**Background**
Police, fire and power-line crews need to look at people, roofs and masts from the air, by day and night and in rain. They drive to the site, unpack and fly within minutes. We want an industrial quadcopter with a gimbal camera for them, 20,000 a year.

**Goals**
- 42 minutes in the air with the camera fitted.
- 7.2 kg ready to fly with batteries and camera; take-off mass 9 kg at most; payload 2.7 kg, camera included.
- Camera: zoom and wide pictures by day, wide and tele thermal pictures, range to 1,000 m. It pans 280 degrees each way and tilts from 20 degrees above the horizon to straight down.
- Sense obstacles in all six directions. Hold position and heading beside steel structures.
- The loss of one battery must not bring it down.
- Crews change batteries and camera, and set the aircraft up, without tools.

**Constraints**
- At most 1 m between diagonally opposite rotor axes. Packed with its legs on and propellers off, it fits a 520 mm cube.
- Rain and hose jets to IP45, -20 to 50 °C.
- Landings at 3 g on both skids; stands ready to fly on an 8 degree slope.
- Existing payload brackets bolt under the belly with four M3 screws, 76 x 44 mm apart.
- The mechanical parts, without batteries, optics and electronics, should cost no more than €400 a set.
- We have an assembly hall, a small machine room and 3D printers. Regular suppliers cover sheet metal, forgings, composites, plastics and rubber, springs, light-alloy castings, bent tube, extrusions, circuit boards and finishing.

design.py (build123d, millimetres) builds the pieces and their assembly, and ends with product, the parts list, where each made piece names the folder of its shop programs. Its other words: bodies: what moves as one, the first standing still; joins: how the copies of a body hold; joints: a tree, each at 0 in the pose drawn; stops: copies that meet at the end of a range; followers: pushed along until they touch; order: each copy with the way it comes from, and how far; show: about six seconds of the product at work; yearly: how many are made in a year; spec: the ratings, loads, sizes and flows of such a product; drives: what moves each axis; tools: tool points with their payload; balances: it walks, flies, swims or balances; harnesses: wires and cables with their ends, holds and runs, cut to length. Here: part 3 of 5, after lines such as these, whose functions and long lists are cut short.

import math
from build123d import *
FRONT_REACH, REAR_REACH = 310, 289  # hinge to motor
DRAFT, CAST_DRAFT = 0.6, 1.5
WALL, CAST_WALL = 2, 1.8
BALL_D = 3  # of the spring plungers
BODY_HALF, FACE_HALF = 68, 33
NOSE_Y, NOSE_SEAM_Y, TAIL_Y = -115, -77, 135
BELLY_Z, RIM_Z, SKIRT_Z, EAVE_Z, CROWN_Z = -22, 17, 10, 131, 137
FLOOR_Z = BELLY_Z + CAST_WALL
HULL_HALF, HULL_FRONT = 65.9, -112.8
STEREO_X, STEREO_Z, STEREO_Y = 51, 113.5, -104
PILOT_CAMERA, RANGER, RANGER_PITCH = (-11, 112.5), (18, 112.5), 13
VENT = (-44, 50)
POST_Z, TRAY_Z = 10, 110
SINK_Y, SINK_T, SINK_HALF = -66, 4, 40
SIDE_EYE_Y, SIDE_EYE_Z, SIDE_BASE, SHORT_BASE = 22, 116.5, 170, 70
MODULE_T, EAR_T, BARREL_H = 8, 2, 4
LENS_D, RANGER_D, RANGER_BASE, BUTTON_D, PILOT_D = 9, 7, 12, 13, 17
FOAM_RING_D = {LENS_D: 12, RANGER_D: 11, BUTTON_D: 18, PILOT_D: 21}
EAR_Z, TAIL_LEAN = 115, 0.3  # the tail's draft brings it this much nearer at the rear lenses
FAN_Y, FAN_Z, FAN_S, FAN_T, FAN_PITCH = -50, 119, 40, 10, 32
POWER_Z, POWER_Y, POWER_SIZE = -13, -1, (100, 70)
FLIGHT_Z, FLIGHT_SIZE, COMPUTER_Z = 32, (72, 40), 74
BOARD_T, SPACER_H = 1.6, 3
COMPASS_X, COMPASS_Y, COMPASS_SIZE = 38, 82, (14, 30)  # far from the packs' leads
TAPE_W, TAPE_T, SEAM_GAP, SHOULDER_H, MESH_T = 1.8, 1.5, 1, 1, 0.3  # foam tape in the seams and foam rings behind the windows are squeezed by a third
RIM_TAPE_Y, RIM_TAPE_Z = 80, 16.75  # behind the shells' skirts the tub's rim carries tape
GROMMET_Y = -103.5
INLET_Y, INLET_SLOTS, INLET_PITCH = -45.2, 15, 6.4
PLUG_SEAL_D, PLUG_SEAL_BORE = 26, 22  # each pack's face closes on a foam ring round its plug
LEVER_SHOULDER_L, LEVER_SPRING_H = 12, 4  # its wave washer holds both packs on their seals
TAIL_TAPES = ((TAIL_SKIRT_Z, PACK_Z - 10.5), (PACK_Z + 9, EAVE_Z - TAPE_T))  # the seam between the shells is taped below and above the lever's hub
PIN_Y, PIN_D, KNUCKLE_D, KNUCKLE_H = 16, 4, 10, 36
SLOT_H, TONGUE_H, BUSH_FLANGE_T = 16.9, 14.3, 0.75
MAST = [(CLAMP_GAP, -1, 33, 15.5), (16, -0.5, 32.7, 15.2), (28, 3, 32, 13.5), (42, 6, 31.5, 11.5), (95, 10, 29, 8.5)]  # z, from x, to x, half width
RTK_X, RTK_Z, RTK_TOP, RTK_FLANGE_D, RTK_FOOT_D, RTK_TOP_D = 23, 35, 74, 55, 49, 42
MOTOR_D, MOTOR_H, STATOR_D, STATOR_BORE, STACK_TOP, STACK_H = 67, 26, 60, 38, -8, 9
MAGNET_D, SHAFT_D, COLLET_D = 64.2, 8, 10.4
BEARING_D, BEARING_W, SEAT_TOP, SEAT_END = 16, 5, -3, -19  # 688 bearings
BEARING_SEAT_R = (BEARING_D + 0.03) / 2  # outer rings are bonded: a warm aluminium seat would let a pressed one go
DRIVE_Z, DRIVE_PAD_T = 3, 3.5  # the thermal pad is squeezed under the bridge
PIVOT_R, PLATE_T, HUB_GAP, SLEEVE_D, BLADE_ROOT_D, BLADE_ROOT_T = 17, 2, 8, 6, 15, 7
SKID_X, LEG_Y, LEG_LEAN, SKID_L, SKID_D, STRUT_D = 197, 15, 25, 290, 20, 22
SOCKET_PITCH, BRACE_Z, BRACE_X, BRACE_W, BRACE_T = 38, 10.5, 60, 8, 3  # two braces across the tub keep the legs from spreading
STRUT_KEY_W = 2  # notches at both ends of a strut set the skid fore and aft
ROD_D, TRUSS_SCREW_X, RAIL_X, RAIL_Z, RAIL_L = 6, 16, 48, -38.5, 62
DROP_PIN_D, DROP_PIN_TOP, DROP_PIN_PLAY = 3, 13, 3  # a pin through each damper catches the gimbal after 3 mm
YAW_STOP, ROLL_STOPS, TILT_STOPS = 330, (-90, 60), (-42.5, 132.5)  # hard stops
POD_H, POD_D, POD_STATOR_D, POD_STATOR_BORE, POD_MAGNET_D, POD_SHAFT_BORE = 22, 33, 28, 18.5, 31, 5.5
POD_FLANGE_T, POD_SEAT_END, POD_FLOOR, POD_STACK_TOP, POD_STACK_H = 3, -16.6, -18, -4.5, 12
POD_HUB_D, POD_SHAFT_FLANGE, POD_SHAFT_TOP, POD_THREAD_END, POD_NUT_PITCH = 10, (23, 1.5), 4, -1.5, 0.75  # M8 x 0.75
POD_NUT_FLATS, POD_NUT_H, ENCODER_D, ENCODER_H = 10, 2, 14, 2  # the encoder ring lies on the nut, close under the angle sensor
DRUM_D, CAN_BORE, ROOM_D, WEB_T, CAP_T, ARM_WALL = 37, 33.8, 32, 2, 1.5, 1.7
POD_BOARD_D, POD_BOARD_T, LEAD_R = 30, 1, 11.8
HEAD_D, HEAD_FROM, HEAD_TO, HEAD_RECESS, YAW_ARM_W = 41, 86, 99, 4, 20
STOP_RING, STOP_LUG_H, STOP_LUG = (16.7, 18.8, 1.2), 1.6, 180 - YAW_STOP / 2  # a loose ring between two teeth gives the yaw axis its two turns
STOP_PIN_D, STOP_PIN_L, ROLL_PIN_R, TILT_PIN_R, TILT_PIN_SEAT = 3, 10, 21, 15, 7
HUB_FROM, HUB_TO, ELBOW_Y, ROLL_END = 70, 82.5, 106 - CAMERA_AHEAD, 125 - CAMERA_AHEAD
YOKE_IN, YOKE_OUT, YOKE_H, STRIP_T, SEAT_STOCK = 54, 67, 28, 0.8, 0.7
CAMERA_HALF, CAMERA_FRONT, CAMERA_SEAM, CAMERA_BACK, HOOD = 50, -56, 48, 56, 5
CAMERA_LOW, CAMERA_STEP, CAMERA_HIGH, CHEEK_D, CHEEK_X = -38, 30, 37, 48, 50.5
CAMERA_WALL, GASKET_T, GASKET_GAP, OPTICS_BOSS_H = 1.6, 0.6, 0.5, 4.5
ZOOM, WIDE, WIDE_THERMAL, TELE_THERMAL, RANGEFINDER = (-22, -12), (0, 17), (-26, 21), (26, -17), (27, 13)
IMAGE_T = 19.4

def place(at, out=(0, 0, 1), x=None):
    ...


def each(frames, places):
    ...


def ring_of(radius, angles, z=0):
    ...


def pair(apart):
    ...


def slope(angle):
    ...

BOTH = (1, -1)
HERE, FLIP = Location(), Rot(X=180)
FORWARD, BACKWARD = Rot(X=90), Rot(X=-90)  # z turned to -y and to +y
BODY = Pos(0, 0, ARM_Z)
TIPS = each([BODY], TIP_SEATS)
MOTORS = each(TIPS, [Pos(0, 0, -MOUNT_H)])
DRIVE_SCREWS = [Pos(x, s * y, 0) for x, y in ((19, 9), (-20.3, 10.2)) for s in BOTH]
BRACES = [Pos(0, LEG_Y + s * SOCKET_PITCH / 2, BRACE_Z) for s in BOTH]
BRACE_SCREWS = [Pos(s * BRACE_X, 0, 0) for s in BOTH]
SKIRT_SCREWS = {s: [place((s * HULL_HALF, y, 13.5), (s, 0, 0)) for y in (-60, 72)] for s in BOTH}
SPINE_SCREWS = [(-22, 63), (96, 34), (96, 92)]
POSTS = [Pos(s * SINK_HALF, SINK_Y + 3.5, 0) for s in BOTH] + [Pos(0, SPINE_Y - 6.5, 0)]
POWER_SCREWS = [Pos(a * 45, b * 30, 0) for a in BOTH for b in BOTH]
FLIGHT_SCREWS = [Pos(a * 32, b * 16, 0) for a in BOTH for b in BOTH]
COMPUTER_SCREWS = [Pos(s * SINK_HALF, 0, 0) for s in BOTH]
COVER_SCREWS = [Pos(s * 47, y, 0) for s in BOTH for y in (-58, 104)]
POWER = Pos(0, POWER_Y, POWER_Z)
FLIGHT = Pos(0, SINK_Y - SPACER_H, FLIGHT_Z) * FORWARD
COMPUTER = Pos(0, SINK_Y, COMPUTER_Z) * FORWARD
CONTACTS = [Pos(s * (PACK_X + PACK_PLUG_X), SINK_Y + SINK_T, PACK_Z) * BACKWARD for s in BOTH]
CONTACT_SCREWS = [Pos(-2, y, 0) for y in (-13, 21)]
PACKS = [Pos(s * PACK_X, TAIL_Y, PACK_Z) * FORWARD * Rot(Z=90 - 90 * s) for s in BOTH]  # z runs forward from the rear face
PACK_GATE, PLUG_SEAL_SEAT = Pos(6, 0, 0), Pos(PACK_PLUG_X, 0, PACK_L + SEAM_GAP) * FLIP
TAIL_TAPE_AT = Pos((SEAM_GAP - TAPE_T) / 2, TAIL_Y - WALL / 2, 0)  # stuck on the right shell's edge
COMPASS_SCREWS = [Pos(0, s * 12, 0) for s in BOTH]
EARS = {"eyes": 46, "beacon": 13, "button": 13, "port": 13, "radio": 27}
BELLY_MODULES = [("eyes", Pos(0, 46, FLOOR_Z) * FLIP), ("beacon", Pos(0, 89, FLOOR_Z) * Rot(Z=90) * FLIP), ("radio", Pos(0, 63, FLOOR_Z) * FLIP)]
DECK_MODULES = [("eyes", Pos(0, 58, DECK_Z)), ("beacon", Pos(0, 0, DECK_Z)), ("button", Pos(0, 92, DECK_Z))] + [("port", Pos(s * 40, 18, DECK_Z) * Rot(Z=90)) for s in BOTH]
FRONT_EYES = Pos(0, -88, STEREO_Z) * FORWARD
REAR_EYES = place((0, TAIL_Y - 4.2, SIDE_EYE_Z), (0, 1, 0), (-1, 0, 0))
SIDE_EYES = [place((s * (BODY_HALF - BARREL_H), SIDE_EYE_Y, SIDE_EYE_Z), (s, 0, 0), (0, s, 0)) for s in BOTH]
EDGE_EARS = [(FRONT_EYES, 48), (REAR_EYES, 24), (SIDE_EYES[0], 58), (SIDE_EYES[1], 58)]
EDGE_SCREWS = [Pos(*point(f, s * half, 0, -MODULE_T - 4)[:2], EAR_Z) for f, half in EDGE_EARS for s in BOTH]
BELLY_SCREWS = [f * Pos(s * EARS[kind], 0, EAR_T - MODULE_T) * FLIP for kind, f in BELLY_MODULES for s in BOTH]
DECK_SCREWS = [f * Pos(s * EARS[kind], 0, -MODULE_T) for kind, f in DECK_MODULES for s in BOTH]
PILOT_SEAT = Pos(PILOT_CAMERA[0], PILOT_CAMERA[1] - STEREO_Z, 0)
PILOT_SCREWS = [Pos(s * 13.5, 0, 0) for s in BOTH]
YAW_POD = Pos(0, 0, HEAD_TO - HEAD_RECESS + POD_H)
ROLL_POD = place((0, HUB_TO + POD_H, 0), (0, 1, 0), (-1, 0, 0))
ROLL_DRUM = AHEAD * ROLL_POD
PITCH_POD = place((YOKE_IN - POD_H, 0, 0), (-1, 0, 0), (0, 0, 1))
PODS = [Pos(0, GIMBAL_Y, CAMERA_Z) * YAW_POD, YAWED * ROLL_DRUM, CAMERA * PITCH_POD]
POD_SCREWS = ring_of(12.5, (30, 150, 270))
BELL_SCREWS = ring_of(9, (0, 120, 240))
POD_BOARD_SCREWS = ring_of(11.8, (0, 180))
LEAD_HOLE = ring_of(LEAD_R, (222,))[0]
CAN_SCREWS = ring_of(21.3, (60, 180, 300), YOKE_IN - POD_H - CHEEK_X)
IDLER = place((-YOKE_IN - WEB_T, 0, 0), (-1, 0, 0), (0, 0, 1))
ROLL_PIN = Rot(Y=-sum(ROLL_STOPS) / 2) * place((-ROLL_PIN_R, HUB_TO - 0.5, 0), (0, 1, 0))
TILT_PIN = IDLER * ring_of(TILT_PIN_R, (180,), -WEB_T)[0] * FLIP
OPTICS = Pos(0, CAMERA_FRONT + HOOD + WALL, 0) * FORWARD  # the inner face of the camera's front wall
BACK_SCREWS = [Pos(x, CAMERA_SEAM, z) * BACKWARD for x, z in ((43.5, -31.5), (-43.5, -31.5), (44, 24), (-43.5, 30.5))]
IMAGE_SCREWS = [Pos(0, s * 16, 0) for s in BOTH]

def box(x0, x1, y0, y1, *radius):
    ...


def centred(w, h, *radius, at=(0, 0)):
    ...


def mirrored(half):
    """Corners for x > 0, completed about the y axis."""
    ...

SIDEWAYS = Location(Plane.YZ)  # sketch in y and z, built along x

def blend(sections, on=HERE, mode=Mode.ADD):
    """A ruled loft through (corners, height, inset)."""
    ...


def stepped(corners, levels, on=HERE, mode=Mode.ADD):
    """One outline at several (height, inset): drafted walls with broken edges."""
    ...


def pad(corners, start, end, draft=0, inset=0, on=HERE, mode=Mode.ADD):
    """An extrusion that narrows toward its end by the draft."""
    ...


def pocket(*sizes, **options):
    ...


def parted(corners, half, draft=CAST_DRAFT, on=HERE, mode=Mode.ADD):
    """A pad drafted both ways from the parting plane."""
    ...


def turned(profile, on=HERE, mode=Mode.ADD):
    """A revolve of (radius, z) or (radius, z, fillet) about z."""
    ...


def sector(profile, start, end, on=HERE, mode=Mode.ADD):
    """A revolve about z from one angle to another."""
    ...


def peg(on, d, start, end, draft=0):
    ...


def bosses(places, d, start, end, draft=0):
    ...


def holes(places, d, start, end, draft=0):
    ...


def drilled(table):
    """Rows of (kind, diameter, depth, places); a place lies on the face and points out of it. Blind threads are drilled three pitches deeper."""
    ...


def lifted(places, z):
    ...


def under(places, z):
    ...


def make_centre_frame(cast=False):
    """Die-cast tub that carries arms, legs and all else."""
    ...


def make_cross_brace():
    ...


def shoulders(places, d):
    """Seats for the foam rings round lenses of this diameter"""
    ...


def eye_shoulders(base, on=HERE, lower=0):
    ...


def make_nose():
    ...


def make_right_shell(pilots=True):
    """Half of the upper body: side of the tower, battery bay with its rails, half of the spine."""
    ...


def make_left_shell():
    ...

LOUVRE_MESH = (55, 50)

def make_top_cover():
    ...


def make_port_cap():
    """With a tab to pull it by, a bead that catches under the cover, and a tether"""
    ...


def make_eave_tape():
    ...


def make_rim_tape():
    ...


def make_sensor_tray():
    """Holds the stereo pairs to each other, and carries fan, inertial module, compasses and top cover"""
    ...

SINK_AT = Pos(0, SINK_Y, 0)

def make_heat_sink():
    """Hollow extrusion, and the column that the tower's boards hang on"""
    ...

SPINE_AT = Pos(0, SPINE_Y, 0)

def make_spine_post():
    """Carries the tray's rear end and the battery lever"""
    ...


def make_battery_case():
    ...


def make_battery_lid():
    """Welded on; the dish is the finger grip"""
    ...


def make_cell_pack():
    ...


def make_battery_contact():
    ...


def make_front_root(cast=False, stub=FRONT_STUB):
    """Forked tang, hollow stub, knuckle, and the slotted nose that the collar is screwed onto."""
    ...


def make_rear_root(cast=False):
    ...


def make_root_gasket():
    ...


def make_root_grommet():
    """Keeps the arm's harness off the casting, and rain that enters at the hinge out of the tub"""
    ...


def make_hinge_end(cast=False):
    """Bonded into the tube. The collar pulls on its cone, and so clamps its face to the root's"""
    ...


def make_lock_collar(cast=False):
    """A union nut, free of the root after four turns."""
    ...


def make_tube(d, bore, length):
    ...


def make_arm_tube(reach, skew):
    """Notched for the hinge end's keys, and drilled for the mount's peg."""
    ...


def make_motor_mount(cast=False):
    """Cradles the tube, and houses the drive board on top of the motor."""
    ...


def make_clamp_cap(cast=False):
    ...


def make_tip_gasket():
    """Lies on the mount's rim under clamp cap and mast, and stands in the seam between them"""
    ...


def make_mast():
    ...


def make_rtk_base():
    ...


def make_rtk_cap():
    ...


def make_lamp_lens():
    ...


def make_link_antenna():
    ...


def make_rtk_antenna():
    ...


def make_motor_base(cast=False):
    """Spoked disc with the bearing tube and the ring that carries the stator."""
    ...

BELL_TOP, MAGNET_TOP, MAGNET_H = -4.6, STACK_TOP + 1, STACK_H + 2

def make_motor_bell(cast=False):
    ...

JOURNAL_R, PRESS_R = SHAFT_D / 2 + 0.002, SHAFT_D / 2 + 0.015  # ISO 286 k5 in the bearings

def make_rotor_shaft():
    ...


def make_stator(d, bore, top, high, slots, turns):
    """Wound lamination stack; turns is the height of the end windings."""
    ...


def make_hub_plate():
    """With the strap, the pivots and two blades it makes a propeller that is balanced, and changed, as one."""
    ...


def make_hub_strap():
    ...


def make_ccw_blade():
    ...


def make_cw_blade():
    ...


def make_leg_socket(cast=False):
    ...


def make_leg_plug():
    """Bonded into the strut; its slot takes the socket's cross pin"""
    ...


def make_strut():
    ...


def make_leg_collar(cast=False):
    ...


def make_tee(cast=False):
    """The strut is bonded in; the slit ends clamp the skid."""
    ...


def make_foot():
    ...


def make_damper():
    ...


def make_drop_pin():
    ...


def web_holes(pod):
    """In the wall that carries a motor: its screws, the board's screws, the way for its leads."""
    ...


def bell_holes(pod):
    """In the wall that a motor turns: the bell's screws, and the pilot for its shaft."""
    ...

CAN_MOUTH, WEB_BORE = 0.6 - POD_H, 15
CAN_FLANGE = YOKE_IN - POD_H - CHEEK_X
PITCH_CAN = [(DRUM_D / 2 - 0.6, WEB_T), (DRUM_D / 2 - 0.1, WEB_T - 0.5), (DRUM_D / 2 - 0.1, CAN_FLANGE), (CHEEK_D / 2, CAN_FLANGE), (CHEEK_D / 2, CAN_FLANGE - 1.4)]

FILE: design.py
PITCH_CAN_HOLES = web_holes(HERE) + [("plain", 2.4, 1.7, under(CAN_SCREWS, -1.4))]


def make_pitch_can():
    with BuildPart() as can:
        turned([(WEB_BORE / 2, WEB_T), *PITCH_CAN, (CAN_BORE / 2, CAN_FLANGE - 1.4), (CAN_BORE / 2, 0), (WEB_BORE / 2, 0)])
        drilled(PITCH_CAN_HOLES)
    return can.part


POD_SEAT_R = POD_STATOR_BORE / 2 - 0.02
POD_TUBE_END = POD_FLOOR + 0.6  # clears the tips of the bell's screws
POD_BASE = [(POD_SEAT_R - 0.3, POD_TUBE_END), (POD_SEAT_R, POD_TUBE_END + 0.3), (POD_SEAT_R, POD_STACK_TOP), (9.8, POD_STACK_TOP), (9.8, -POD_FLANGE_T), (CAN_BORE / 2 - 0.1, -POD_FLANGE_T), (CAN_BORE / 2 - 0.1, -0.5), (CAN_BORE / 2 - 0.6, 0)]
POD_BASE_BORE = [(7, POD_TUBE_END), (7, POD_SEAT_END), (BEARING_SEAT_R, POD_SEAT_END), (BEARING_SEAT_R, -0.3), (BEARING_SEAT_R + 0.3, 0)]  # what hangs on the shaft rests on this shoulder
POD_BASE_HOLES = [("thread", 2, POD_FLANGE_T + 0.3, POD_SCREWS), ("plain", 3.5, POD_FLANGE_T + 0.3, [LEAD_HOLE]), ("plain", 2.5, POD_FLANGE_T + 0.3, POD_BOARD_SCREWS)]


def make_gimbal_motor_base():
    with BuildPart() as base:
        turned(POD_BASE + POD_BASE_BORE[::-1])
        drilled(POD_BASE_HOLES)
    return base.part


POD_MAGNET_LOW = POD_STACK_TOP - POD_STACK_H - 0.5
POD_BELL_END = POD_SHAFT_FLANGE[1] - POD_H
POD_BELL_BORE = [(POD_MAGNET_D / 2 + 0.3, -3.5), (POD_MAGNET_D / 2 + 0.02, -3.8), (POD_MAGNET_D / 2 + 0.02, POD_MAGNET_LOW), (14.8, POD_MAGNET_LOW), (14.8, POD_FLOOR), (POD_HUB_D / 2, POD_FLOOR)]
POD_BELL_HOLES = [("thread", 2, 2.8, under(BELL_SCREWS, POD_BELL_END))]


def make_gimbal_motor_bell():
    with BuildPart() as bell:
        turned([*POD_BELL_BORE, (POD_HUB_D / 2, POD_BELL_END), (POD_D / 2, POD_BELL_END), (POD_D / 2, -3.5)])
        drilled(POD_BELL_HOLES)
    return bell.part


POD_PRESS_R, POD_SHAFT_END, POD_MOUTH = POD_HUB_D / 2 + 0.015, -POD_H - 1, 0.5
POD_SHAFT = [(SHAFT_D / 2 - 0.4, POD_SHAFT_TOP), (SHAFT_D / 2, POD_SHAFT_TOP - 0.4), (SHAFT_D / 2, POD_THREAD_END), (JOURNAL_R, POD_THREAD_END - 0.5), (JOURNAL_R, POD_SEAT_END),
             (POD_PRESS_R - 0.2, POD_SEAT_END), (POD_PRESS_R, POD_SEAT_END - 0.5), (POD_PRESS_R, POD_BELL_END), (POD_SHAFT_FLANGE[0] / 2, POD_BELL_END)]
POD_PILOT = [(SHAFT_D / 2 - 0.3, POD_SHAFT_END), (SHAFT_D / 2, POD_SHAFT_END + 0.3), (SHAFT_D / 2, -POD_H)]
POD_SHAFT_HOLES = [("plain", 2.2, POD_SHAFT_FLANGE[1] + 0.3, under(BELL_SCREWS, -POD_H))]


def make_hollow_shaft():
    """The bell's screws pass through its flange. Both mouths are bevelled for the wires."""
    bore = POD_SHAFT_BORE / 2
    with BuildPart() as shaft:
        turned([(bore, POD_SHAFT_TOP - POD_MOUTH), (bore + POD_MOUTH, POD_SHAFT_TOP), *POD_SHAFT, (POD_SHAFT_FLANGE[0] / 2, -POD_H), *POD_PILOT[::-1],
                (bore + POD_MOUTH, POD_SHAFT_END), (bore, POD_SHAFT_END + POD_MOUTH)])
        drilled(POD_SHAFT_HOLES)
    return shaft.part


POD_SEAT_TOP = POD_SEAT_END + SEAT_TOP - SEAT_END  # the bearings stand as far apart as a rotor's


def make_shaft_nut():
    """Its bevel leaves a face that bears on the inner ring alone."""
    face = POD_NUT_FLATS / 2 - 0.1
    with BuildPart() as nut:
        add(make_nut(SHAFT_D, POD_NUT_FLATS, POD_NUT_H))
        turned([(0, 0), (face, 0), (face + 1, 0.5), (face + 1, POD_NUT_H - 0.5), (face, POD_NUT_H), (0, POD_NUT_H)], mode=Mode.INTERSECT)
    return nut.part


def make_encoder_ring():
    return make_tube(ENCODER_D, SHAFT_D + 0.05, ENCODER_H)


IDLER_R = SHAFT_D / 2 - 0.02  # slides into its bearing, and is bonded there with retaining compound
IDLER_PIN = [(IDLER_R - 0.4, -9), (IDLER_R, -8.5), (IDLER_R, 0), (12, 0), (12, 3)]
IDLER_HOLES = [("plain", 2.4, 3.3, lifted(BELL_SCREWS, 3))]


def make_idler_pin():
    with BuildPart() as pin:
        turned([(0, IDLER_PIN[0][1]), *IDLER_PIN, (0, 3)])
        drilled(IDLER_HOLES)
    return pin.part


YAW_ARM = [(12, HEAD_FROM + 0.3), (26, HEAD_FROM + 0.3, 12), (ELBOW_Y, 55, 14), (ELBOW_Y, 10), (ROLL_END - 0.5, 10), (ROLL_END - 0.5, 61, 26), (30, HEAD_TO - 0.5, 20), (12, HEAD_TO - 0.5)]  # side view
HEAD_FLOOR = HEAD_TO - HEAD_RECESS
YAW_CHANNEL = [(16.7, YAW_ARM[0][1]), *YAW_ARM[1:3], (ELBOW_Y, 15.5), (ROLL_END - 0.5, 15.5), *YAW_ARM[5:7], (19.4, YAW_ARM[7][1]), (19.4, HEAD_FLOOR - 0.3), (16.7, HEAD_FLOOR - 0.3)]
YAW_STRIP = [(18, YAW_ARM[0][1]), *YAW_ARM[1:3], (ELBOW_Y, 15.8), (ROLL_END - 0.5, 15.8), *YAW_ARM[5:7], (18, YAW_ARM[7][1])]
ROLL_INLET = box(-4, 4, 10, 17.7, 1)
ROLL_ROOM = ROLL_END - ROLL_DRUM.position.Y
YAW_ARM_HOLES = bell_holes(YAW_POD) + web_holes(ROLL_DRUM)


def make_yaw_arm(cast=False):
    """From under the yaw motor, back and down to the roll motor's drum."""
    r, step, recess = HEAD_D / 2, HEAD_FLOOR + STOP_LUG_H, STOP_RING[1] + 0.15
    lug = ROLL_PIN_R * math.cos(math.radians(ROLL_STOPS[1] - ROLL_STOPS[0]) / 2) - STOP_PIN_D / 2
    with BuildPart() as arm:
        turned([(0, HEAD_FROM), (r - 1, HEAD_FROM), (r, HEAD_FROM + 1.5), (r, HEAD_TO), (0, HEAD_TO)])
        bosses([ROLL_DRUM], DRUM_D + 0.4, CAN_MOUTH, ROLL_ROOM)
        parted(YAW_ARM, YAW_ARM_W / 2, on=SIDEWAYS)
        for s in BOTH:  # the roll stops
            parted(box(s * (DRUM_D / 2 - 1), s * (ROLL_PIN_R + 1.5), CAN_MOUTH + 0.3, CAN_MOUTH + 4), lug, on=ROLL_DRUM * SIDEWAYS)
        turned([(0, HEAD_FLOOR), (recess - 0.7, HEAD_FLOOR), (recess - 0.65, step), (recess, step), (recess + 0.06, HEAD_TO + 0.1), (0, HEAD_TO + 0.1)], mode=Mode.SUBTRACT)
        sector(box(CAN_BORE / 2, recess, HEAD_FLOOR - 0.5, step - 0.1), 90 - STOP_LUG / 2, 90 + STOP_LUG / 2)
        pocket(YAW_CHANNEL, YAW_ARM_W / 2 + 0.1, ARM_WALL - YAW_ARM_W / 2, CAST_DRAFT, ARM_WALL, SIDEWAYS)
        holes([HERE], ROOM_D, HEAD_FROM, HEAD_FLOOR - WEB_T, 2)
        pocket(box(-4, 4, 10, 19, 1), HEAD_FROM - 1, HEAD_FLOOR - WEB_T - 0.1)
        holes([ROLL_DRUM], CAN_BORE, 0, CAN_MOUTH - 1, -0.8)
        holes([ROLL_DRUM], ROOM_D, ROLL_ROOM, WEB_T, 1)
        holes([ROLL_DRUM], WEB_BORE, -1, WEB_T + 1)
        pocket(ROLL_INLET, ROLL_ROOM + 1, 5, on=ROLL_DRUM)
        if not cast:
            drilled(YAW_ARM_HOLES)
    return arm.part


YOKE = mirrored([(YOKE_IN + 1, HUB_FROM + 0.5, 14), (YOKE_IN + 1, 4), (YOKE_OUT - 0.3, 4), (YOKE_OUT - 0.3, HUB_TO - 0.5, 25.5)])
YOKE_STRIP = [(12.4, HUB_FROM + 0.5), YOKE[0], (YOKE_IN + 1, 12.4), (YOKE_OUT - 0.3, 12.4), YOKE[3], (12.4, HUB_TO - 0.5)]
YOKE_CHANNEL = [tuple(12.4 - ARM_WALL if v == 12.4 else v for v in c) for c in YOKE_STRIP]
YOKE_HOLES = bell_holes(ROLL_POD) + bell_holes(PITCH_POD) + [("thread", 2, WEB_T + 0.3, each([IDLER], BELL_SCREWS)), ("plain", SHAFT_D + 0.1, WEB_T + 0.3, [IDLER]),
                                                             ("reamed", STOP_PIN_D, 7.5, [ROLL_PIN, *under([TILT_PIN], -TILT_PIN_SEAT)])]


def make_roll_yoke(cast=False):
    """Carries the camera between the pitch motor and the idler; the wires lie in channels that open downward."""
    drums = [place((0, 0, 0), (s, 0, 0), (0, 0, 1)) for s in BOTH]
    with BuildPart() as yoke:
        parted(YOKE, YOKE_H / 2, 1)
        bosses(drums, DRUM_D, YOKE_IN, YOKE_OUT)
        bosses([BACKWARD * Rot(Z=90)], DRUM_D, HUB_FROM, HUB_TO)
        if cast:  # stock on the three seats, ridged along the parting line
            ridge = mirrored([(DRUM_D / 2 + 1, -1), (DRUM_D / 2 + 1, 0.3), (1, SEAT_STOCK)])
            add([pad(ridge, -20, 20, on=on * FORWARD, mode=Mode.PRIVATE) & peg(on, DRUM_D - 0.2, -0.5, 1) for on in under(drums, YOKE_IN) + [Pos(0, HUB_TO, 0) * BACKWARD * Rot(Z=90)]])
        holes(drums, ROOM_D, YOKE_OUT, YOKE_IN + WEB_T, 2)
        holes([BACKWARD * Rot(Z=90)], ROOM_D, HUB_FROM, HUB_TO - WEB_T, 2)
        for s in BOTH:
            pocket([(s * c[0], *c[1:]) for c in YOKE_CHANNEL], -YOKE_H / 2 - 0.1, YOKE_H / 2 - ARM_WALL, 1, ARM_WALL)
        x, y, z = ROLL_PIN.position  # seats of the stop pins
        pad(box(x - 3, x + 3, y - 5, y - 1), z - 3.5, YOKE_H / 2 - 1, -1)
        bosses([TILT_PIN], 5.2, -TILT_PIN_SEAT, -1, -1)
        holes([TILT_PIN], STOP_PIN_D + 0.6, -TILT_PIN_SEAT, YOKE_IN - YOKE_OUT, -2)
        if not cast:
            drilled(YOKE_HOLES)
    return yoke.part


def make_strip(corners):
    """Stamped cover of a wire channel."""
    with BuildPart() as strip:
        pad(corners, 0, STRIP_T)
    return strip.part


def make_yaw_arm_cover():
    return make_strip(YAW_STRIP)


def make_yoke_cover():
    return make_strip(YOKE_STRIP)


def make_drum_cap():
    with BuildPart() as cap:
        turned([(0, CAP_T), (DRUM_D / 2 - 1.2, CAP_T), (DRUM_D / 2, 0.5), (DRUM_D / 2, 0), (ROOM_D / 2 - 0.1, 0), (ROOM_D / 2 - 0.3, -1.2), (ROOM_D / 2 - 1.3, -1.2), (ROOM_D / 2 - 1.4, 0), (0, 0)])
    return cap.part


def camera_section(ridge):
    """The case seen from the front; the raised half of its top ends at x = ridge."""
    return [(-CAMERA_HALF, CAMERA_LOW, 11), (CAMERA_HALF, CAMERA_LOW, 11), (CAMERA_HALF, CAMERA_STEP, 8), (ridge + 7, CAMERA_STEP, 2), (ridge, CAMERA_HIGH, 6), (-CAMERA_HALF, CAMERA_HIGH, 11)]


def camera_sections(inset, front, back):
    return [(camera_section(ridge), -y, inset + (CAMERA_SEAM - y) * slope(0.8)) for ridge, y in ((-11, front), (1, -18), (1, back))]


# Each optical unit: its place, its window, and its screws from its own axis
WINDOWS = [(ZOOM, 40), (WIDE, 8), (WIDE_THERMAL, 14), (TELE_THERMAL, 28)]
RANGEFINDER_WINDOW = (26, 20)
LENS_EARS = {ZOOM: ring_of(26.5, (45, 135, 315)), WIDE: ring_of(9, (0, 180)), WIDE_THERMAL: ring_of(13.4, (13, 193)), TELE_THERMAL: ring_of(19.5, (45, 225)), RANGEFINDER: ring_of(17.7, (13, 193))}
LENS_SCREWS = [OPTICS * Pos(*at, -OPTICS_BOSS_H) * on * FLIP for at, ears in LENS_EARS.items() for on in ears]
CAMERA_HOLES = [("blind thread", 2, 5, BACK_SCREWS), ("blind thread", 2, 3.8, LENS_SCREWS), ("thread", 2, 4, under(each([PITCH_POD], CAN_SCREWS), 0)),
                ("plain", BEARING_D + 0.05, 6, [place((1.3 - YOKE_IN, 0, 0), (-1, 0, 0))])]

def corner_rib(on, inward, outward, r):
    x, _, z = on.position
    a, b = math.copysign(1, x), math.copysign(1, z)
    return box(x - a * inward, x + a * outward, z - b * inward, z + b * outward, r)


def make_camera_case(cast=False):
    face = CAMERA_FRONT + HOOD
    with BuildPart() as case:
        blend(camera_sections(0, CAMERA_FRONT, CAMERA_SEAM), FORWARD)
        bosses([place((0, 0, 0), (s, 0, 0)) for s in BOTH], CHEEK_D + 0.4, 48, CHEEK_X, 4)
        bosses([SIDEWAYS], 24, -49, 1.3 - YOKE_IN, 10)
        clear = math.degrees(math.asin(STOP_PIN_D / 2 / TILT_PIN_R))  # this arc ends the tilt at the yoke's pin
        sector(box(11, TILT_PIN_R + 2, -0.5, YOKE_IN - CHEEK_X - 1.3), 180 + TILT_STOPS[1] + clear, 540 + TILT_STOPS[0] - clear, IDLER * Pos(0, 0, CHEEK_X - YOKE_IN - WEB_T))
        room = blend(camera_sections(CAMERA_WALL, face + WALL, CAMERA_SEAM + 1), FORWARD, Mode.PRIVATE)
        for on in BACK_SCREWS:  # corner ribs take the back's screws
            room -= pad(corner_rib(on, 2.2, 9, 2.2), -CAMERA_SEAM - 2, -face, -0.5, on=FORWARD, mode=Mode.PRIVATE)
        add(room, mode=Mode.SUBTRACT)
        bosses(LENS_SCREWS, 4.4, 0, -OPTICS_BOSS_H - 0.5, -3)
        pocket(camera_section(-11), 1 - CAMERA_FRONT, -face, 5, 3, FORWARD)
        for (x, z), d in WINDOWS:
            bosses([OPTICS * Pos(x, z, 0)], d + (7 if d == 14 else 3.6 if d < 20 else 5.6), 1, WALL + (4 if d < 20 else 1.5), 5)
        for (x, z), d in WINDOWS:
            holes([OPTICS * Pos(x, z, 0)], d + 0.3, -0.1, 8, -2)
        pocket(centred(*RANGEFINDER_WINDOW, 2, at=RANGEFINDER), -0.1, 3, inset=-0.15, on=OPTICS)
        top = Pos(0, CAMERA_SEAM, CAMERA_STEP) * Rot(X=0.8)
        pocket(box(11, 41, -66, -5, 5), 0.5, -0.4, 30, on=top)
        holes([SIDEWAYS], DRUM_D, 45, CHEEK_X + 1, -1)
        if not cast:
            drilled(CAMERA_HOLES)
    return case.part


CAMERA_BACK_HOLES = [("plain", 2.4, 2.5, under(BACK_SCREWS, 0))]


def make_camera_back(cast=False):
    shape = camera_section(1)
    with BuildPart() as back:
        stepped(shape, [(-CAMERA_SEAM, 0), (3 - CAMERA_BACK, 0.2), (1 - CAMERA_BACK, 1.2), (-CAMERA_BACK, 3.2)], FORWARD)
        room = stepped(shape, [(1 - CAMERA_SEAM, 1.6), (3.5 - CAMERA_BACK, 1.9), (1.6 - CAMERA_BACK, 3.8)], FORWARD, Mode.PRIVATE)
        corners = [corner_rib(on, 2.6, 12, 2.5) for on in BACK_SCREWS]
        for corner in corners:
            room -= pad(corner, 2 - CAMERA_SEAM, -CAMERA_BACK, -3, -1.5, FORWARD, Mode.PRIVATE)
        add(room, mode=Mode.SUBTRACT)
        for corner in corners:
            pocket(corner, -CAMERA_SEAM - 2, -CAMERA_BACK - 1, -3, on=FORWARD)
        if not cast:
            drilled(CAMERA_BACK_HOLES)
    return back.part


def make_camera_gasket():
    with BuildPart() as gasket:
        pad(camera_section(1), 0, GASKET_T)
        add(pad(camera_section(1), -1, 2, inset=2, mode=Mode.PRIVATE) - [pad(corner_rib(on, 2.6, 12, 2.5), -1, 2, mode=Mode.PRIVATE) for on in BACK_SCREWS], mode=Mode.SUBTRACT)
        holes([Pos(on.position.X, on.position.Z, 0) for on in BACK_SCREWS], 2.4, -1, 2)
    return gasket.part


def make_lens_gasket():
    with BuildPart() as gasket:
        pad(camera_section(-11), 0, GASKET_T, inset=CAMERA_WALL + 1.5)
        for on in BACK_SCREWS:
            pocket(corner_rib(on, 3.3, 12, 3), -1, 2)
        for at, d in WINDOWS:
            holes([Pos(*at, 0)], d, -1, 2)
        pocket(centred(*RANGEFINDER_WINDOW, 2, at=RANGEFINDER), -1, 2)
        holes([Pos(*at, 0) * on for at, ears in LENS_EARS.items() for on in ears], 6.4, -1, 2)
    return gasket.part


def lens_ears(at):
    for on in LENS_EARS[at]:
        pad(box(-7, 2.3, -2.3, 2.3, 2), -OPTICS_BOSS_H, -OPTICS_BOSS_H - EAR_T, on=on * Pos(0, 0, GASKET_GAP))
    holes(LENS_EARS[at], 2.2, 0, -10)


def make_lens_module(at, w, h, r, length, out):
    """A camera as sold: its body and ears behind z = 0, its barrel and front glass ahead."""
    d = dict(WINDOWS)[at]
    with BuildPart() as module:
        pad(centred(w, h, r), 0, -length)
        lens_ears(at)
        turned([(0, 0), (d / 2, 0), (d / 2, out), (d / 2 - 1, out), (d / 2 - 1.5, out - 1), (d / 4, out - 0.4), (0, out - 0.2)])
    return module.part


def make_zoom_camera():
    with BuildPart() as zoom:
        add(make_lens_module(ZOOM, 43, 43, 16, 82, 3.5))
        holes(IMAGE_SCREWS, 2, -82, -77)
    return zoom.part


def make_rangefinder():
    with BuildPart() as ranger:
        pad(centred(*RANGEFINDER_WINDOW, 2), 0, -26, inset=-1.5)
        lens_ears(RANGEFINDER)
        pad(centred(*RANGEFINDER_WINDOW, 2), 0, 3.5)
    return ranger.part


def make_image_module():
    with BuildPart() as module:
        pad(centred(40, 40, 12), 0, EAR_T)
        pad(centred(40, 24, 2), EAR_T, IMAGE_T)
        holes(IMAGE_SCREWS, 2.4, -1, 4)
    return module.part


# ---- Boards, bare
DRIVE_BOARD = [(-23.3, -13, 1), (23, -13, 1), (29.5, -6.5, 1), (29.5, 6.5, 1), (23, 13, 1), (-23.3, 13, 1), (-23.3, 7.2, 1), (-17, 5.5, 1), (-17, -5.5, 1), (-23.3, -7.2, 1)]
POD_BOARD_BORE, LEAD_WAY, PHASE_X, PHASE_PITCH = 6.5, 3.2, -14, 7.8
TOWER_SIGNALS = ("THROTTLE1", "THROTTLE2", "THROTTLE3", "THROTTLE4", "GND", "TELEMETRY", "VSENSE", "PACK1_SCL", "PACK1_SDA", "PACK2_SCL", "PACK2_SDA", "LINK1", "LINK2", "BEACON", "BUTTON")
CHAIN_NETS = ("GIMBAL_13V6", "GIMBAL_13V6", "GND", "GND", "COMMAND", "REPLY", "VIDEO_P", "VIDEO_N", "GND")


def make_board(corners, screws):
    with BuildPart() as board:
        pad(corners, 0, BOARD_T)
        holes(screws, 2.2, -1, 3)
    return board.part


def make_power_board():
    return make_board(centred(*POWER_SIZE, 3), POWER_SCREWS)


def make_flight_board():
    return make_board(centred(*FLIGHT_SIZE, 3), FLIGHT_SCREWS)


def make_compass_board():
    return make_board(centred(*COMPASS_SIZE, 2), COMPASS_SCREWS)


def make_rotor_drive_board():
    with BuildPart() as board:
        add(make_board(DRIVE_BOARD, DRIVE_SCREWS))
        holes([Pos(PHASE_X, k * PHASE_PITCH, 0) for k in (-1, 0, 1)], 1.7, -1, 3)
    return board.part


def make_gimbal_drive_board():
    with BuildPart() as board:
        add(make_tube(POD_BOARD_D, POD_BOARD_BORE, POD_BOARD_T))
        holes(POD_BOARD_SCREWS, 2.2, -1, 3)
        holes([LEAD_HOLE], LEAD_WAY, -1, 3)
    return board.part


# ---- Bought modules and standard parts
def make_module(kind):
    """What looks up through the cover or down through the belly, and the radio."""
    w, h, r = {"eyes": (SHORT_BASE + 14, 12, 2), "beacon": (18, 18, 5), "button": (18, 18, 5), "port": (18, 12, 2), "radio": (46, 18, 2)}[kind]
    with BuildPart() as module:
        pad(centred(w, h, r), 0, -MODULE_T)
        pad(centred(2 * EARS[kind] + 6, 6, 2.5), -MODULE_T, EAR_T - MODULE_T)
        holes([Pos(s * EARS[kind], 0, 0) for s in BOTH], 2.4, 0, -MODULE_T - 1)
        if kind == "eyes":
            eye_barrels(SHORT_BASE)
        elif kind == "beacon":
            turned([(0, 0), (BUTTON_D / 2, 0), (BUTTON_D / 2, 11, 6), (0, 11)])
        elif kind == "button":
            turned([(0, 0), (BUTTON_D / 2, 0), (BUTTON_D / 2, 4.5, 1), (0, 4.5)])
        elif kind == "port":
            pocket(centred(8.4, 2.6, 1.2), 1, -6.2)  # USB Type-C receptacle
    return module.part


def eye_barrels(base, high=BARREL_H):
    bosses(pair(base), LENS_D, 0, high)
    bosses(pair(RANGER_BASE), RANGER_D, 0, high)


def rear_ears(half, low):
    for s in BOTH:
        pad(box(s * half - 3.5, s * half + 3.5, low, low + EAR_T), -MODULE_T, -MODULE_T - 7)
        holes([Pos(s * half, 0, -MODULE_T - 4) * BACKWARD], 2.4, -8, 8)


def make_edge_eyes(base, half, high=BARREL_H, lower=0):
    with BuildPart() as module:
        pad(centred(base + 14, 12, 2), 0, -MODULE_T)
        eye_barrels(base, high)
        eye_shoulders(base, lower=lower)
        rear_ears(half, EAR_Z - SIDE_EYE_Z)
    return module.part


STEREO_SEATS = lifted(pair(2 * STEREO_X), FRONT_EYES.position.Y - STEREO_Y - 3)
RANGER_FACE = FRONT_EYES.position.Y - NOSE_Y - BARREL_H
RANGER_SEATS = [Pos(RANGER[0], RANGER[1] - STEREO_Z + s * RANGER_PITCH / 2, RANGER_FACE) for s in BOTH]


def make_front_eyes():
    with BuildPart() as module:
        pad(centred(2 * STEREO_X + 12.2, 13, 2), 0, -MODULE_T)
        bosses(STEREO_SEATS, 12, 0, -STEREO_SEATS[0].position.Z)
        bosses(STEREO_SEATS, LENS_D, 0, 3)
        pad(centred(13, 26, 4, at=(RANGER[0], RANGER[1] - STEREO_Z)), 0, RANGER_FACE)
        bosses(RANGER_SEATS, LENS_D, 0, BARREL_H)
        shoulders(STEREO_SEATS + RANGER_SEATS, LENS_D)
        rear_ears(EDGE_EARS[0][1], EAR_Z - STEREO_Z)
        holes(each([PILOT_SEAT], PILOT_SCREWS), 2, 0, -5)
    return module.part


def make_pilot_camera():
    with BuildPart() as camera:
        pad(centred(21, 21, 3), 0, RANGER_FACE)
        pad(centred(33, 7, 3), 0, EAR_T)
        turned([(0, RANGER_FACE), (PILOT_D / 2, RANGER_FACE), (PILOT_D / 2, 26), (7, 26), (4, 27.6, 8), (0, 27.8)])
        shoulders([Pos(0, 0, RANGER_FACE)], PILOT_D)
        holes(PILOT_SCREWS, 2.4, -1, 4)
    return camera.part


def make_computer():
    with BuildPart() as computer:
        pad(centred(72, 36, 2), 0, 11)
        pad(centred(2 * SINK_HALF + 6, 8, 2), 0, EAR_T)
        holes(COMPUTER_SCREWS, 2.4, -1, 4)
    return computer.part


def make_block(w, h, t, r=1.5):
    with BuildPart() as block:
        pad(centred(w, h, r), 0, t)
    return block.part


def make_fan():
    with BuildPart() as fan:
        pad(centred(FAN_S, FAN_S, 3.4), 0, FAN_T)
        holes([HERE], FAN_S - 2.6, -1, FAN_T + 1)
        bosses([HERE], 21, 0.5, FAN_T)
        with Locations((0, 0, FAN_T - 1)), PolarLocations(14.5, 3):
            Box(10, 3.8, 2)
        with Locations((0, 0, 4)), PolarLocations(13.5, 7):
            Box(8, 8, 0.8, rotation=(35, 0, 0))
        with GridLocations(FAN_PITCH, FAN_PITCH, 2, 2):
            Hole(1.75)
    return fan.part


def make_vent():
    with BuildPart() as vent:
        turned([(0, 0), (1.8, 0), (1.8, -6.8), (2.3, -6.8), (2.85, -5.05), (2.5, -5.05), (2.5, 0), (4, 0), (4, 2, 1.5), (0, 2)])
        pocket(centred(1.4, 8), -7, -0.5)
    return vent.part


def make_grommet():
    with BuildPart() as grommet:
        turned([(2, -1.5), (4.5, -1.5), (4.5, 0), (3, 0), (3, CAST_WALL), (4.5, CAST_WALL), (4.5, CAST_WALL + 1.5), (2, CAST_WALL + 1.5)])
    return grommet.part


def make_screw(d, length, head, high, crown=0.3, tip=None):
    """A screw as its standard sizes it; tip is the length of a thread-forming point."""
    with BuildPart() as screw:
        turned([(0, -length), (0.1 * d if tip else 0.38 * d, -length), (d / 2, (tip or 0.12 * d) - length), (d / 2, 0), (head / 2, 0), (head / 2, high - crown), (head / 2 - crown, high), (0, high)])
        with BuildSketch(Plane.XY.offset(high)):
            RegularPolygon(0.38 * d, 6)
        extrude(amount=-0.55 * high, mode=Mode.SUBTRACT)
    return screw.part


def make_nut(d, flats, high):
    with BuildPart() as nut:
        with BuildSketch():
            RegularPolygon(flats / 2, 6, major_radius=False, rotation=30)
            Circle(d / 2, mode=Mode.SUBTRACT)
        extrude(amount=high)
    return nut.part


def make_set_screw():
    with BuildPart() as screw:
        turned([(0, 0), (1, 0), (1, -2.7), (0.7, -3), (0, -3)])
        with BuildSketch():
            RegularPolygon(0.45, 6, major_radius=False)
        extrude(amount=-1, mode=Mode.SUBTRACT)
    return screw.part


def make_o_ring(bore, cord):
    with BuildPart() as ring:
        Torus((bore + cord) / 2, cord / 2)
    return ring.part


def make_shoulder_screw():
    top = LEVER_SHOULDER_L + 3
    with BuildPart() as screw:
        turned([(0, -7), (1.5, -7), (1.5, -1.5), (1.1, -1.5), (1.1, 0), (2, 0), (2, LEVER_SHOULDER_L), (3.5, LEVER_SHOULDER_L), (3.5, top), (0, top)])
        with BuildSketch(Plane.XY.offset(top)):
            RegularPolygon(1.15, 6)
        extrude(amount=-1.5, mode=Mode.SUBTRACT)
    return screw.part


def make_knurled_pin(length, knurl):
    """The knurl, at z = 0, goes in last and bites into the reamed hole."""
    r = PIN_D / 2
    with BuildPart() as pin:
        turned([(0, 0), (r - 0.4, 0), (r + 0.04, 0.4), (r + 0.04, knurl - 0.5), (r, knurl), (r, length - 0.4), (r - 0.4, length), (0, length)])
    return pin.part


def make_dowel(d, length):
    with BuildPart() as dowel:
        turned([(0, 0), (d / 2 - 0.2, 0), (d / 2, 0.3), (d / 2, length - 0.3), (d / 2 - 0.2, length), (0, length)])
    return dowel.part


def make_plunger_sleeve(d, length, collar=0):
    """Of a spring plunger; its ball stands out over z = 0."""
    bore = BALL_D / 2 + 0.05
    with BuildPart() as sleeve:
        turned([(0, -length), (d / 2 - 0.3, -length), (d / 2, 0.3 - length), (d / 2, 0), (bore, 0), (bore, -0.8 * length), (0, -0.8 * length)])
        if collar:
            turned(box(bore, d / 2 + 0.3, -collar, 0))
        else:
            pocket(centred(d + 1, 0.8), -length - 1, 0.9 - length)
    return sleeve.part


def make_ball():
    with BuildPart() as ball:
        Sphere(BALL_D / 2)
    return ball.part


def make_bush():
    with BuildPart() as bush:
        turned([(2.02, -5.25), (2.75, -5.25), (2.75, 0), (4.75, 0), (4.75, BUSH_FLANGE_T), (2.02, BUSH_FLANGE_T)])
    return bush.part


def make_plunger():
    """Its pin locks the gimbal's twist; the knob pulls it back."""
    with BuildPart() as plunger:
        turned([(0, -1.5), (1.1, -1.5), (1.48, -1), (1.48, 2.2), (3, 2.2), (3, 8.5), (4, 8.5), (4, 11), (5, 11.2), (5, 16, 1.5), (0, 16)])
    return plunger.part


BEARING_SPACER = (COLLET_D, SHAFT_D + 0.1, SEAT_TOP - SEAT_END - 2 * BEARING_W)  # between the inner rings, so that the shaft's screw doesn't load the balls


def make_bearing_spacer():
    return make_tube(*BEARING_SPACER)


# ---- Where the small pieces go
DRIVES = lifted(MOTORS, DRIVE_Z)
POD_BOARDS = lifted(PODS, WEB_T + SPACER_H)
ROTOR_BEARINGS = [Pos(0, 0, SEAT_TOP - BEARING_W), Pos(0, 0, SEAT_END)]
POD_BEARINGS = [Pos(0, 0, POD_SEAT_END), Pos(0, 0, POD_SEAT_TOP - BEARING_W)]
IDLER_BEARING = place((1.3 - YOKE_IN, 0, 0), (1, 0, 0))
UPPER_PLATE_Z, LOWER_PLATE_Z = -MOTOR_H - PLATE_T, -MOTOR_H - 2 * PLATE_T - HUB_GAP
LINK_ANTENNAS = each(TIPS[:2], [Pos(19.5, 0, MAST[-1][0] - WALL - 68)])
RTK_SEATS = each(TIPS[2:], [Pos(RTK_X, 0, RTK_Z)])
GEL_PADS = [Pos(a * 11, b * 9, 0) for a in BOTH for b in BOTH]
GEL_T = 4
SEALED_EYES = [(DECK_MODULES[0][1], SHORT_BASE), (REAR_EYES, SHORT_BASE), (SIDE_EYES[0], SIDE_BASE), (SIDE_EYES[1], SIDE_BASE)]
RING_SEATS = [(on * Pos(0, 0, SHOULDER_H * (k > 0)), base) for k, (on, base) in enumerate(SEALED_EYES)]  # the cover has the shoulders for what looks up
LENS_RINGS = [on * at for k, (on, base) in enumerate(RING_SEATS) for at in lifted(pair(base), -TAIL_LEAN * (k == 1))] + lifted(each([FRONT_EYES], STEREO_SEATS + RANGER_SEATS), SHOULDER_H)
RANGER_RINGS = [on * at for on, _ in RING_SEATS for at in pair(RANGER_BASE)]
CCW, CW = (0, 1, 4, 5), (2, 3, 6, 7)  # the blades of each hand


def on_body(places):
    return each([BODY], places)


if __name__ == "__main__":
    m2x5 = make_screw(2, 5, 4, 1.6, 0.8)
    m2x6 = make_screw(2, 6, 4, 1.6, 0.8)
    m2x8 = make_screw(2, 8, 4, 1.6, 0.8)
    m3x8 = make_screw(3, 8, 5.5, 3)
    m3x10 = make_screw(3, 10, 5.5, 3)
    m3x12 = make_screw(3, 12, 5.5, 3)
    m3x25 = make_screw(3, 25, 5.5, 3)
    m4x8 = make_screw(4, 8, 7.6, 2.2, 1.6)
    m4x16 = make_screw(4, 16, 7.6, 2.2, 1.6)
    m3x8_button = make_screw(3, 8, 5.7, 1.65, 1.2)
    small_tapping = make_screw(2.2, 6.5, 4.2, 1.83, 0.7, 1.76)
    m3_nut, m4_nut, shaft_nut, set_screw, stop_pin = make_nut(3, 5.5, 2.4), make_nut(4, 7, 3.2), make_shaft_nut(), make_set_screw(), make_dowel(STOP_PIN_D, STOP_PIN_L)
    fan_screw = make_screw(2.9, 16, 5.5, 2.41, 0.95, 2.32)
    inner_ring, outer_ring = make_tube(10.6, SHAFT_D, BEARING_W), make_tube(BEARING_D, 10.8, BEARING_W)
    board_spacer, port_cap, port, beacon, eyes = make_tube(4, 2.2, SPACER_H), make_port_cap(), make_module("port"), make_module("beacon"), make_module("eyes")
    brace, side_eyes, gel_pad = make_cross_brace(), make_edge_eyes(SIDE_BASE, EDGE_EARS[2][1]), make_block(6, 6, GEL_T)
    lens_ring, ranger_ring, button_ring, pilot_ring = (make_tube(outer, bore, TAPE_T) for bore, outer in FOAM_RING_D.items())
    seam_tape, rim_tape, compass_board = make_block(TAPE_W, TAPE_T, EAVE_Z - TAPE_T - RIM_Z + 2, 0.3), make_rim_tape(), make_compass_board()
    lower_tail_tape, upper_tail_tape = (make_block(TAPE_T, TAPE_W, end - start, 0.3) for start, end in TAIL_TAPES)
    plug_seal = make_tube(PLUG_SEAL_D, PLUG_SEAL_BORE, TAPE_T)
    battery_case, battery_lid, cell_pack, battery_contact = make_battery_case(), make_battery_lid(), make_cell_pack(), make_battery_contact()
    front_root, rear_root, hinge_end, lock_collar, hinge_pin, bush = make_front_root(), make_rear_root(), make_hinge_end(), make_lock_collar(), make_knurled_pin(KNUCKLE_H, 8), make_bush()
    root_grommet, root_gasket, tip_gasket, hinge_spring = make_root_grommet(), make_root_gasket(), make_tip_gasket(), make_tube(9, 4.3, 0.5)
    detent, ball, strut_pin = make_plunger_sleeve(4, 5, 0.5), make_ball(), make_dowel(STRUT_KEY_W, 4)
    front_tube = make_arm_tube(FRONT_REACH, 0)
    motor_mount, clamp_cap, mast, rtk_base, rtk_cap, lamp_lens = make_motor_mount(), make_clamp_cap(), make_mast(), make_rtk_base(), make_rtk_cap(), make_lamp_lens()
    link_antenna, rtk_antenna, drive_board, thermal_pad = make_link_antenna(), make_rtk_antenna(), make_rotor_drive_board(), make_block(6, 24, DRIVE_PAD_T)
    motor_base, motor_bell, rotor_shaft, bearing_spacer = make_motor_base(), make_motor_bell(), make_rotor_shaft(), make_bearing_spacer()
    stator, magnets, retainer = make_stator(STATOR_D, STATOR_BORE, STACK_TOP, STACK_H, 24, 2.3), make_tube(MAGNET_D, STATOR_D + 0.7, MAGNET_H), make_tube(9, 4.3, 0.8)
    hub_plate, ccw_blade, cw_blade, sleeve, blade_washer = make_hub_plate(), make_ccw_blade(), make_cw_blade(), make_tube(SLEEVE_D, 4.2, HUB_GAP), make_tube(13, 6.2, 0.5)
    hub_strap, blade_spring = make_hub_strap(), make_tube(11, 6.4, 0.5)
    leg_socket, leg_plug, leg_collar, tee, foot, key_pin = make_leg_socket(), make_leg_plug(), make_leg_collar(), make_tee(), make_foot(), make_knurled_pin(28, 4)
    strut, skid = make_strut(), make_tube(SKID_D, SKID_D - 2, SKID_L - 6)
    damper, rail, drum_cap, yoke_cover = make_damper(), make_tube(5, 3, RAIL_L), make_drum_cap(), make_yoke_cover()
    drop_pin, push_on, bearing_spring = make_drop_pin(), make_tube(9.7, DROP_PIN_D - 0.06, 0.3), make_tube(BEARING_D - 0.2, 13.4, BEARING_SPACER[2])
    pod_base, pod_bell, hollow_shaft, encoder_ring, pod_board = make_gimbal_motor_base(), make_gimbal_motor_bell(), make_hollow_shaft(), make_encoder_ring(), make_gimbal_drive_board()
    pod_stator, pod_magnets = make_stator(POD_STATOR_D, POD_STATOR_BORE, POD_STACK_TOP, POD_STACK_H, 18, 1.1), make_tube(POD_MAGNET_D, POD_STATOR_D + 0.5, POD_STACK_H + 1)

    assembly = Compound(children=[
        BODY * make_centre_frame(),  # Centre frame-1
        BODY * make_nose(),  # Nose-1
        BODY * make_right_shell(),  # Right shell-1
        BODY * make_left_shell(),  # Left shell-1
        BODY * make_top_cover(),  # Top cover-1
        BODY * Pos(0, FAN_Y, CROWN_Z + 0.5) * FLIP * make_block(*LOUVRE_MESH, MESH_T),  # Louvre mesh-1
        BODY * Pos(0, INLET_Y, FLOOR_Z) * make_block(100, 21.5, MESH_T),  # Inlet mesh-1
        BODY * Pos(0, 0, EAVE_Z - TAPE_T) * make_eave_tape(),  # Eave tape-1
        *[BODY * Pos(0, NOSE_SEAM_Y + TAPE_T / 2, RIM_Z - 2) * on * seam_tape for on in pair(2 * BODY_HALF - WALL)],  # Seam tape
        *[BODY * Pos(0, 0, RIM_TAPE_Z) * on * rim_tape for on in (HERE, Pos(0, 0, TAPE_T) * Rot(Y=180))],  # Rim tape
        BODY * TAIL_TAPE_AT * Pos(0, 0, TAIL_TAPES[0][0]) * lower_tail_tape,  # Lower tail tape-1
        BODY * TAIL_TAPE_AT * Pos(0, 0, TAIL_TAPES[1][0]) * upper_tail_tape,  # Upper tail tape-1
        *[on * PLUG_SEAL_SEAT * plug_seal for on in on_body(PACKS)],  # Plug seal
        *[on * lens_ring for on in on_body(LENS_RINGS)],  # Lens seal
        *[on * ranger_ring for on in on_body(RANGER_RINGS)],  # Ranger seal
        *[BODY * on * button_ring for _, on in DECK_MODULES[1:3]],  # Deck seal
        BODY * FRONT_EYES * PILOT_SEAT * Pos(0, 0, RANGER_FACE + SHOULDER_H) * pilot_ring,  # Pilot camera seal-1
        BODY * make_sensor_tray(),  # Sensor tray-1
        BODY * SINK_AT * make_heat_sink(),  # Heat sink-1
        BODY * SPINE_AT * make_spine_post(),  # Spine post-1
        *[BODY * on * Pos(0, 0, BARREL_H) * port_cap for _, on in DECK_MODULES[3:]],  # Port cap
        *[on * m3x10 for on in on_body(under(POSTS, POST_Z - 3) + lifted(POSTS, TRAY_Z + WALL))],  # Post screw
        *[on * m2x6 for on in on_body(lifted(SKIRT_SCREWS[1] + SKIRT_SCREWS[-1], BODY_HALF - HULL_HALF))],  # Skirt screw
        *[BODY * place((-WALL, y, z), (-1, 0, 0)) * small_tapping for y, z in SPINE_SCREWS],  # Spine screw
        *[on * small_tapping for on in on_body(lifted(COVER_SCREWS, CROWN_Z))],  # Cover screw
        BODY * Pos(VENT[0], -109, VENT[1]) * FORWARD * make_vent(),  # Pressure vent-1
        BODY * Pos(0, GROMMET_Y, BELLY_Z) * make_grommet(),  # Grommet-1

        BODY * POWER * make_power_board(),  # Power board-1
        *[on * m2x6 for on in lifted(each([BODY * POWER], POWER_SCREWS), BOARD_T)],  # Power board screw
        *[on * brace for on in on_body(BRACES)],  # Cross brace
        *[on * m3x8 for on in on_body(lifted(each(BRACES, BRACE_SCREWS), BRACE_T))],  # Brace screw
        BODY * FLIGHT * make_flight_board(),  # Flight board-1
        *[on * board_spacer for on in lifted(each([BODY * FLIGHT], FLIGHT_SCREWS) + each(POD_BOARDS, POD_BOARD_SCREWS), -SPACER_H)],  # Board spacer
        *[on * m2x8 for on in lifted(each([BODY * FLIGHT], FLIGHT_SCREWS), BOARD_T)],  # Flight board screw
        BODY * COMPUTER * make_computer(),  # Vision computer-1
        *[on * m2x5 for on in on_body(lifted(each([COMPUTER], COMPUTER_SCREWS) + each(CONTACTS, CONTACT_SCREWS), EAR_T))],  # Sink screw
        *[on * battery_contact for on in on_body(CONTACTS)],  # Battery contact
        BODY * BELLY_MODULES[2][1] * make_module("radio"),  # Radio module-1
        *[BODY * on * eyes for _, on in (BELLY_MODULES[0], DECK_MODULES[0])],  # Vertical vision module
        *[BODY * on * beacon for _, on in (BELLY_MODULES[1], DECK_MODULES[1])],  # Beacon
        *[on * m2x5 for on in on_body(lifted(BELLY_SCREWS, EAR_T))],  # Belly screw
        BODY * DECK_MODULES[2][1] * make_module("button"),  # Power button-1
        *[BODY * on * port for _, on in DECK_MODULES[3:]],  # Service port
        BODY * FRONT_EYES * make_front_eyes(),  # Front vision module-1
        BODY * REAR_EYES * make_edge_eyes(SHORT_BASE, EDGE_EARS[1][1], 1.5, TAIL_LEAN),  # Rear vision module-1
        *[on * side_eyes for on in on_body(SIDE_EYES)],  # Side vision module
        *[on * small_tapping for on in on_body(lifted(EDGE_SCREWS + DECK_SCREWS, EAR_T))],  # Tray screw
        BODY * FRONT_EYES * PILOT_SEAT * make_pilot_camera(),  # Pilot camera-1
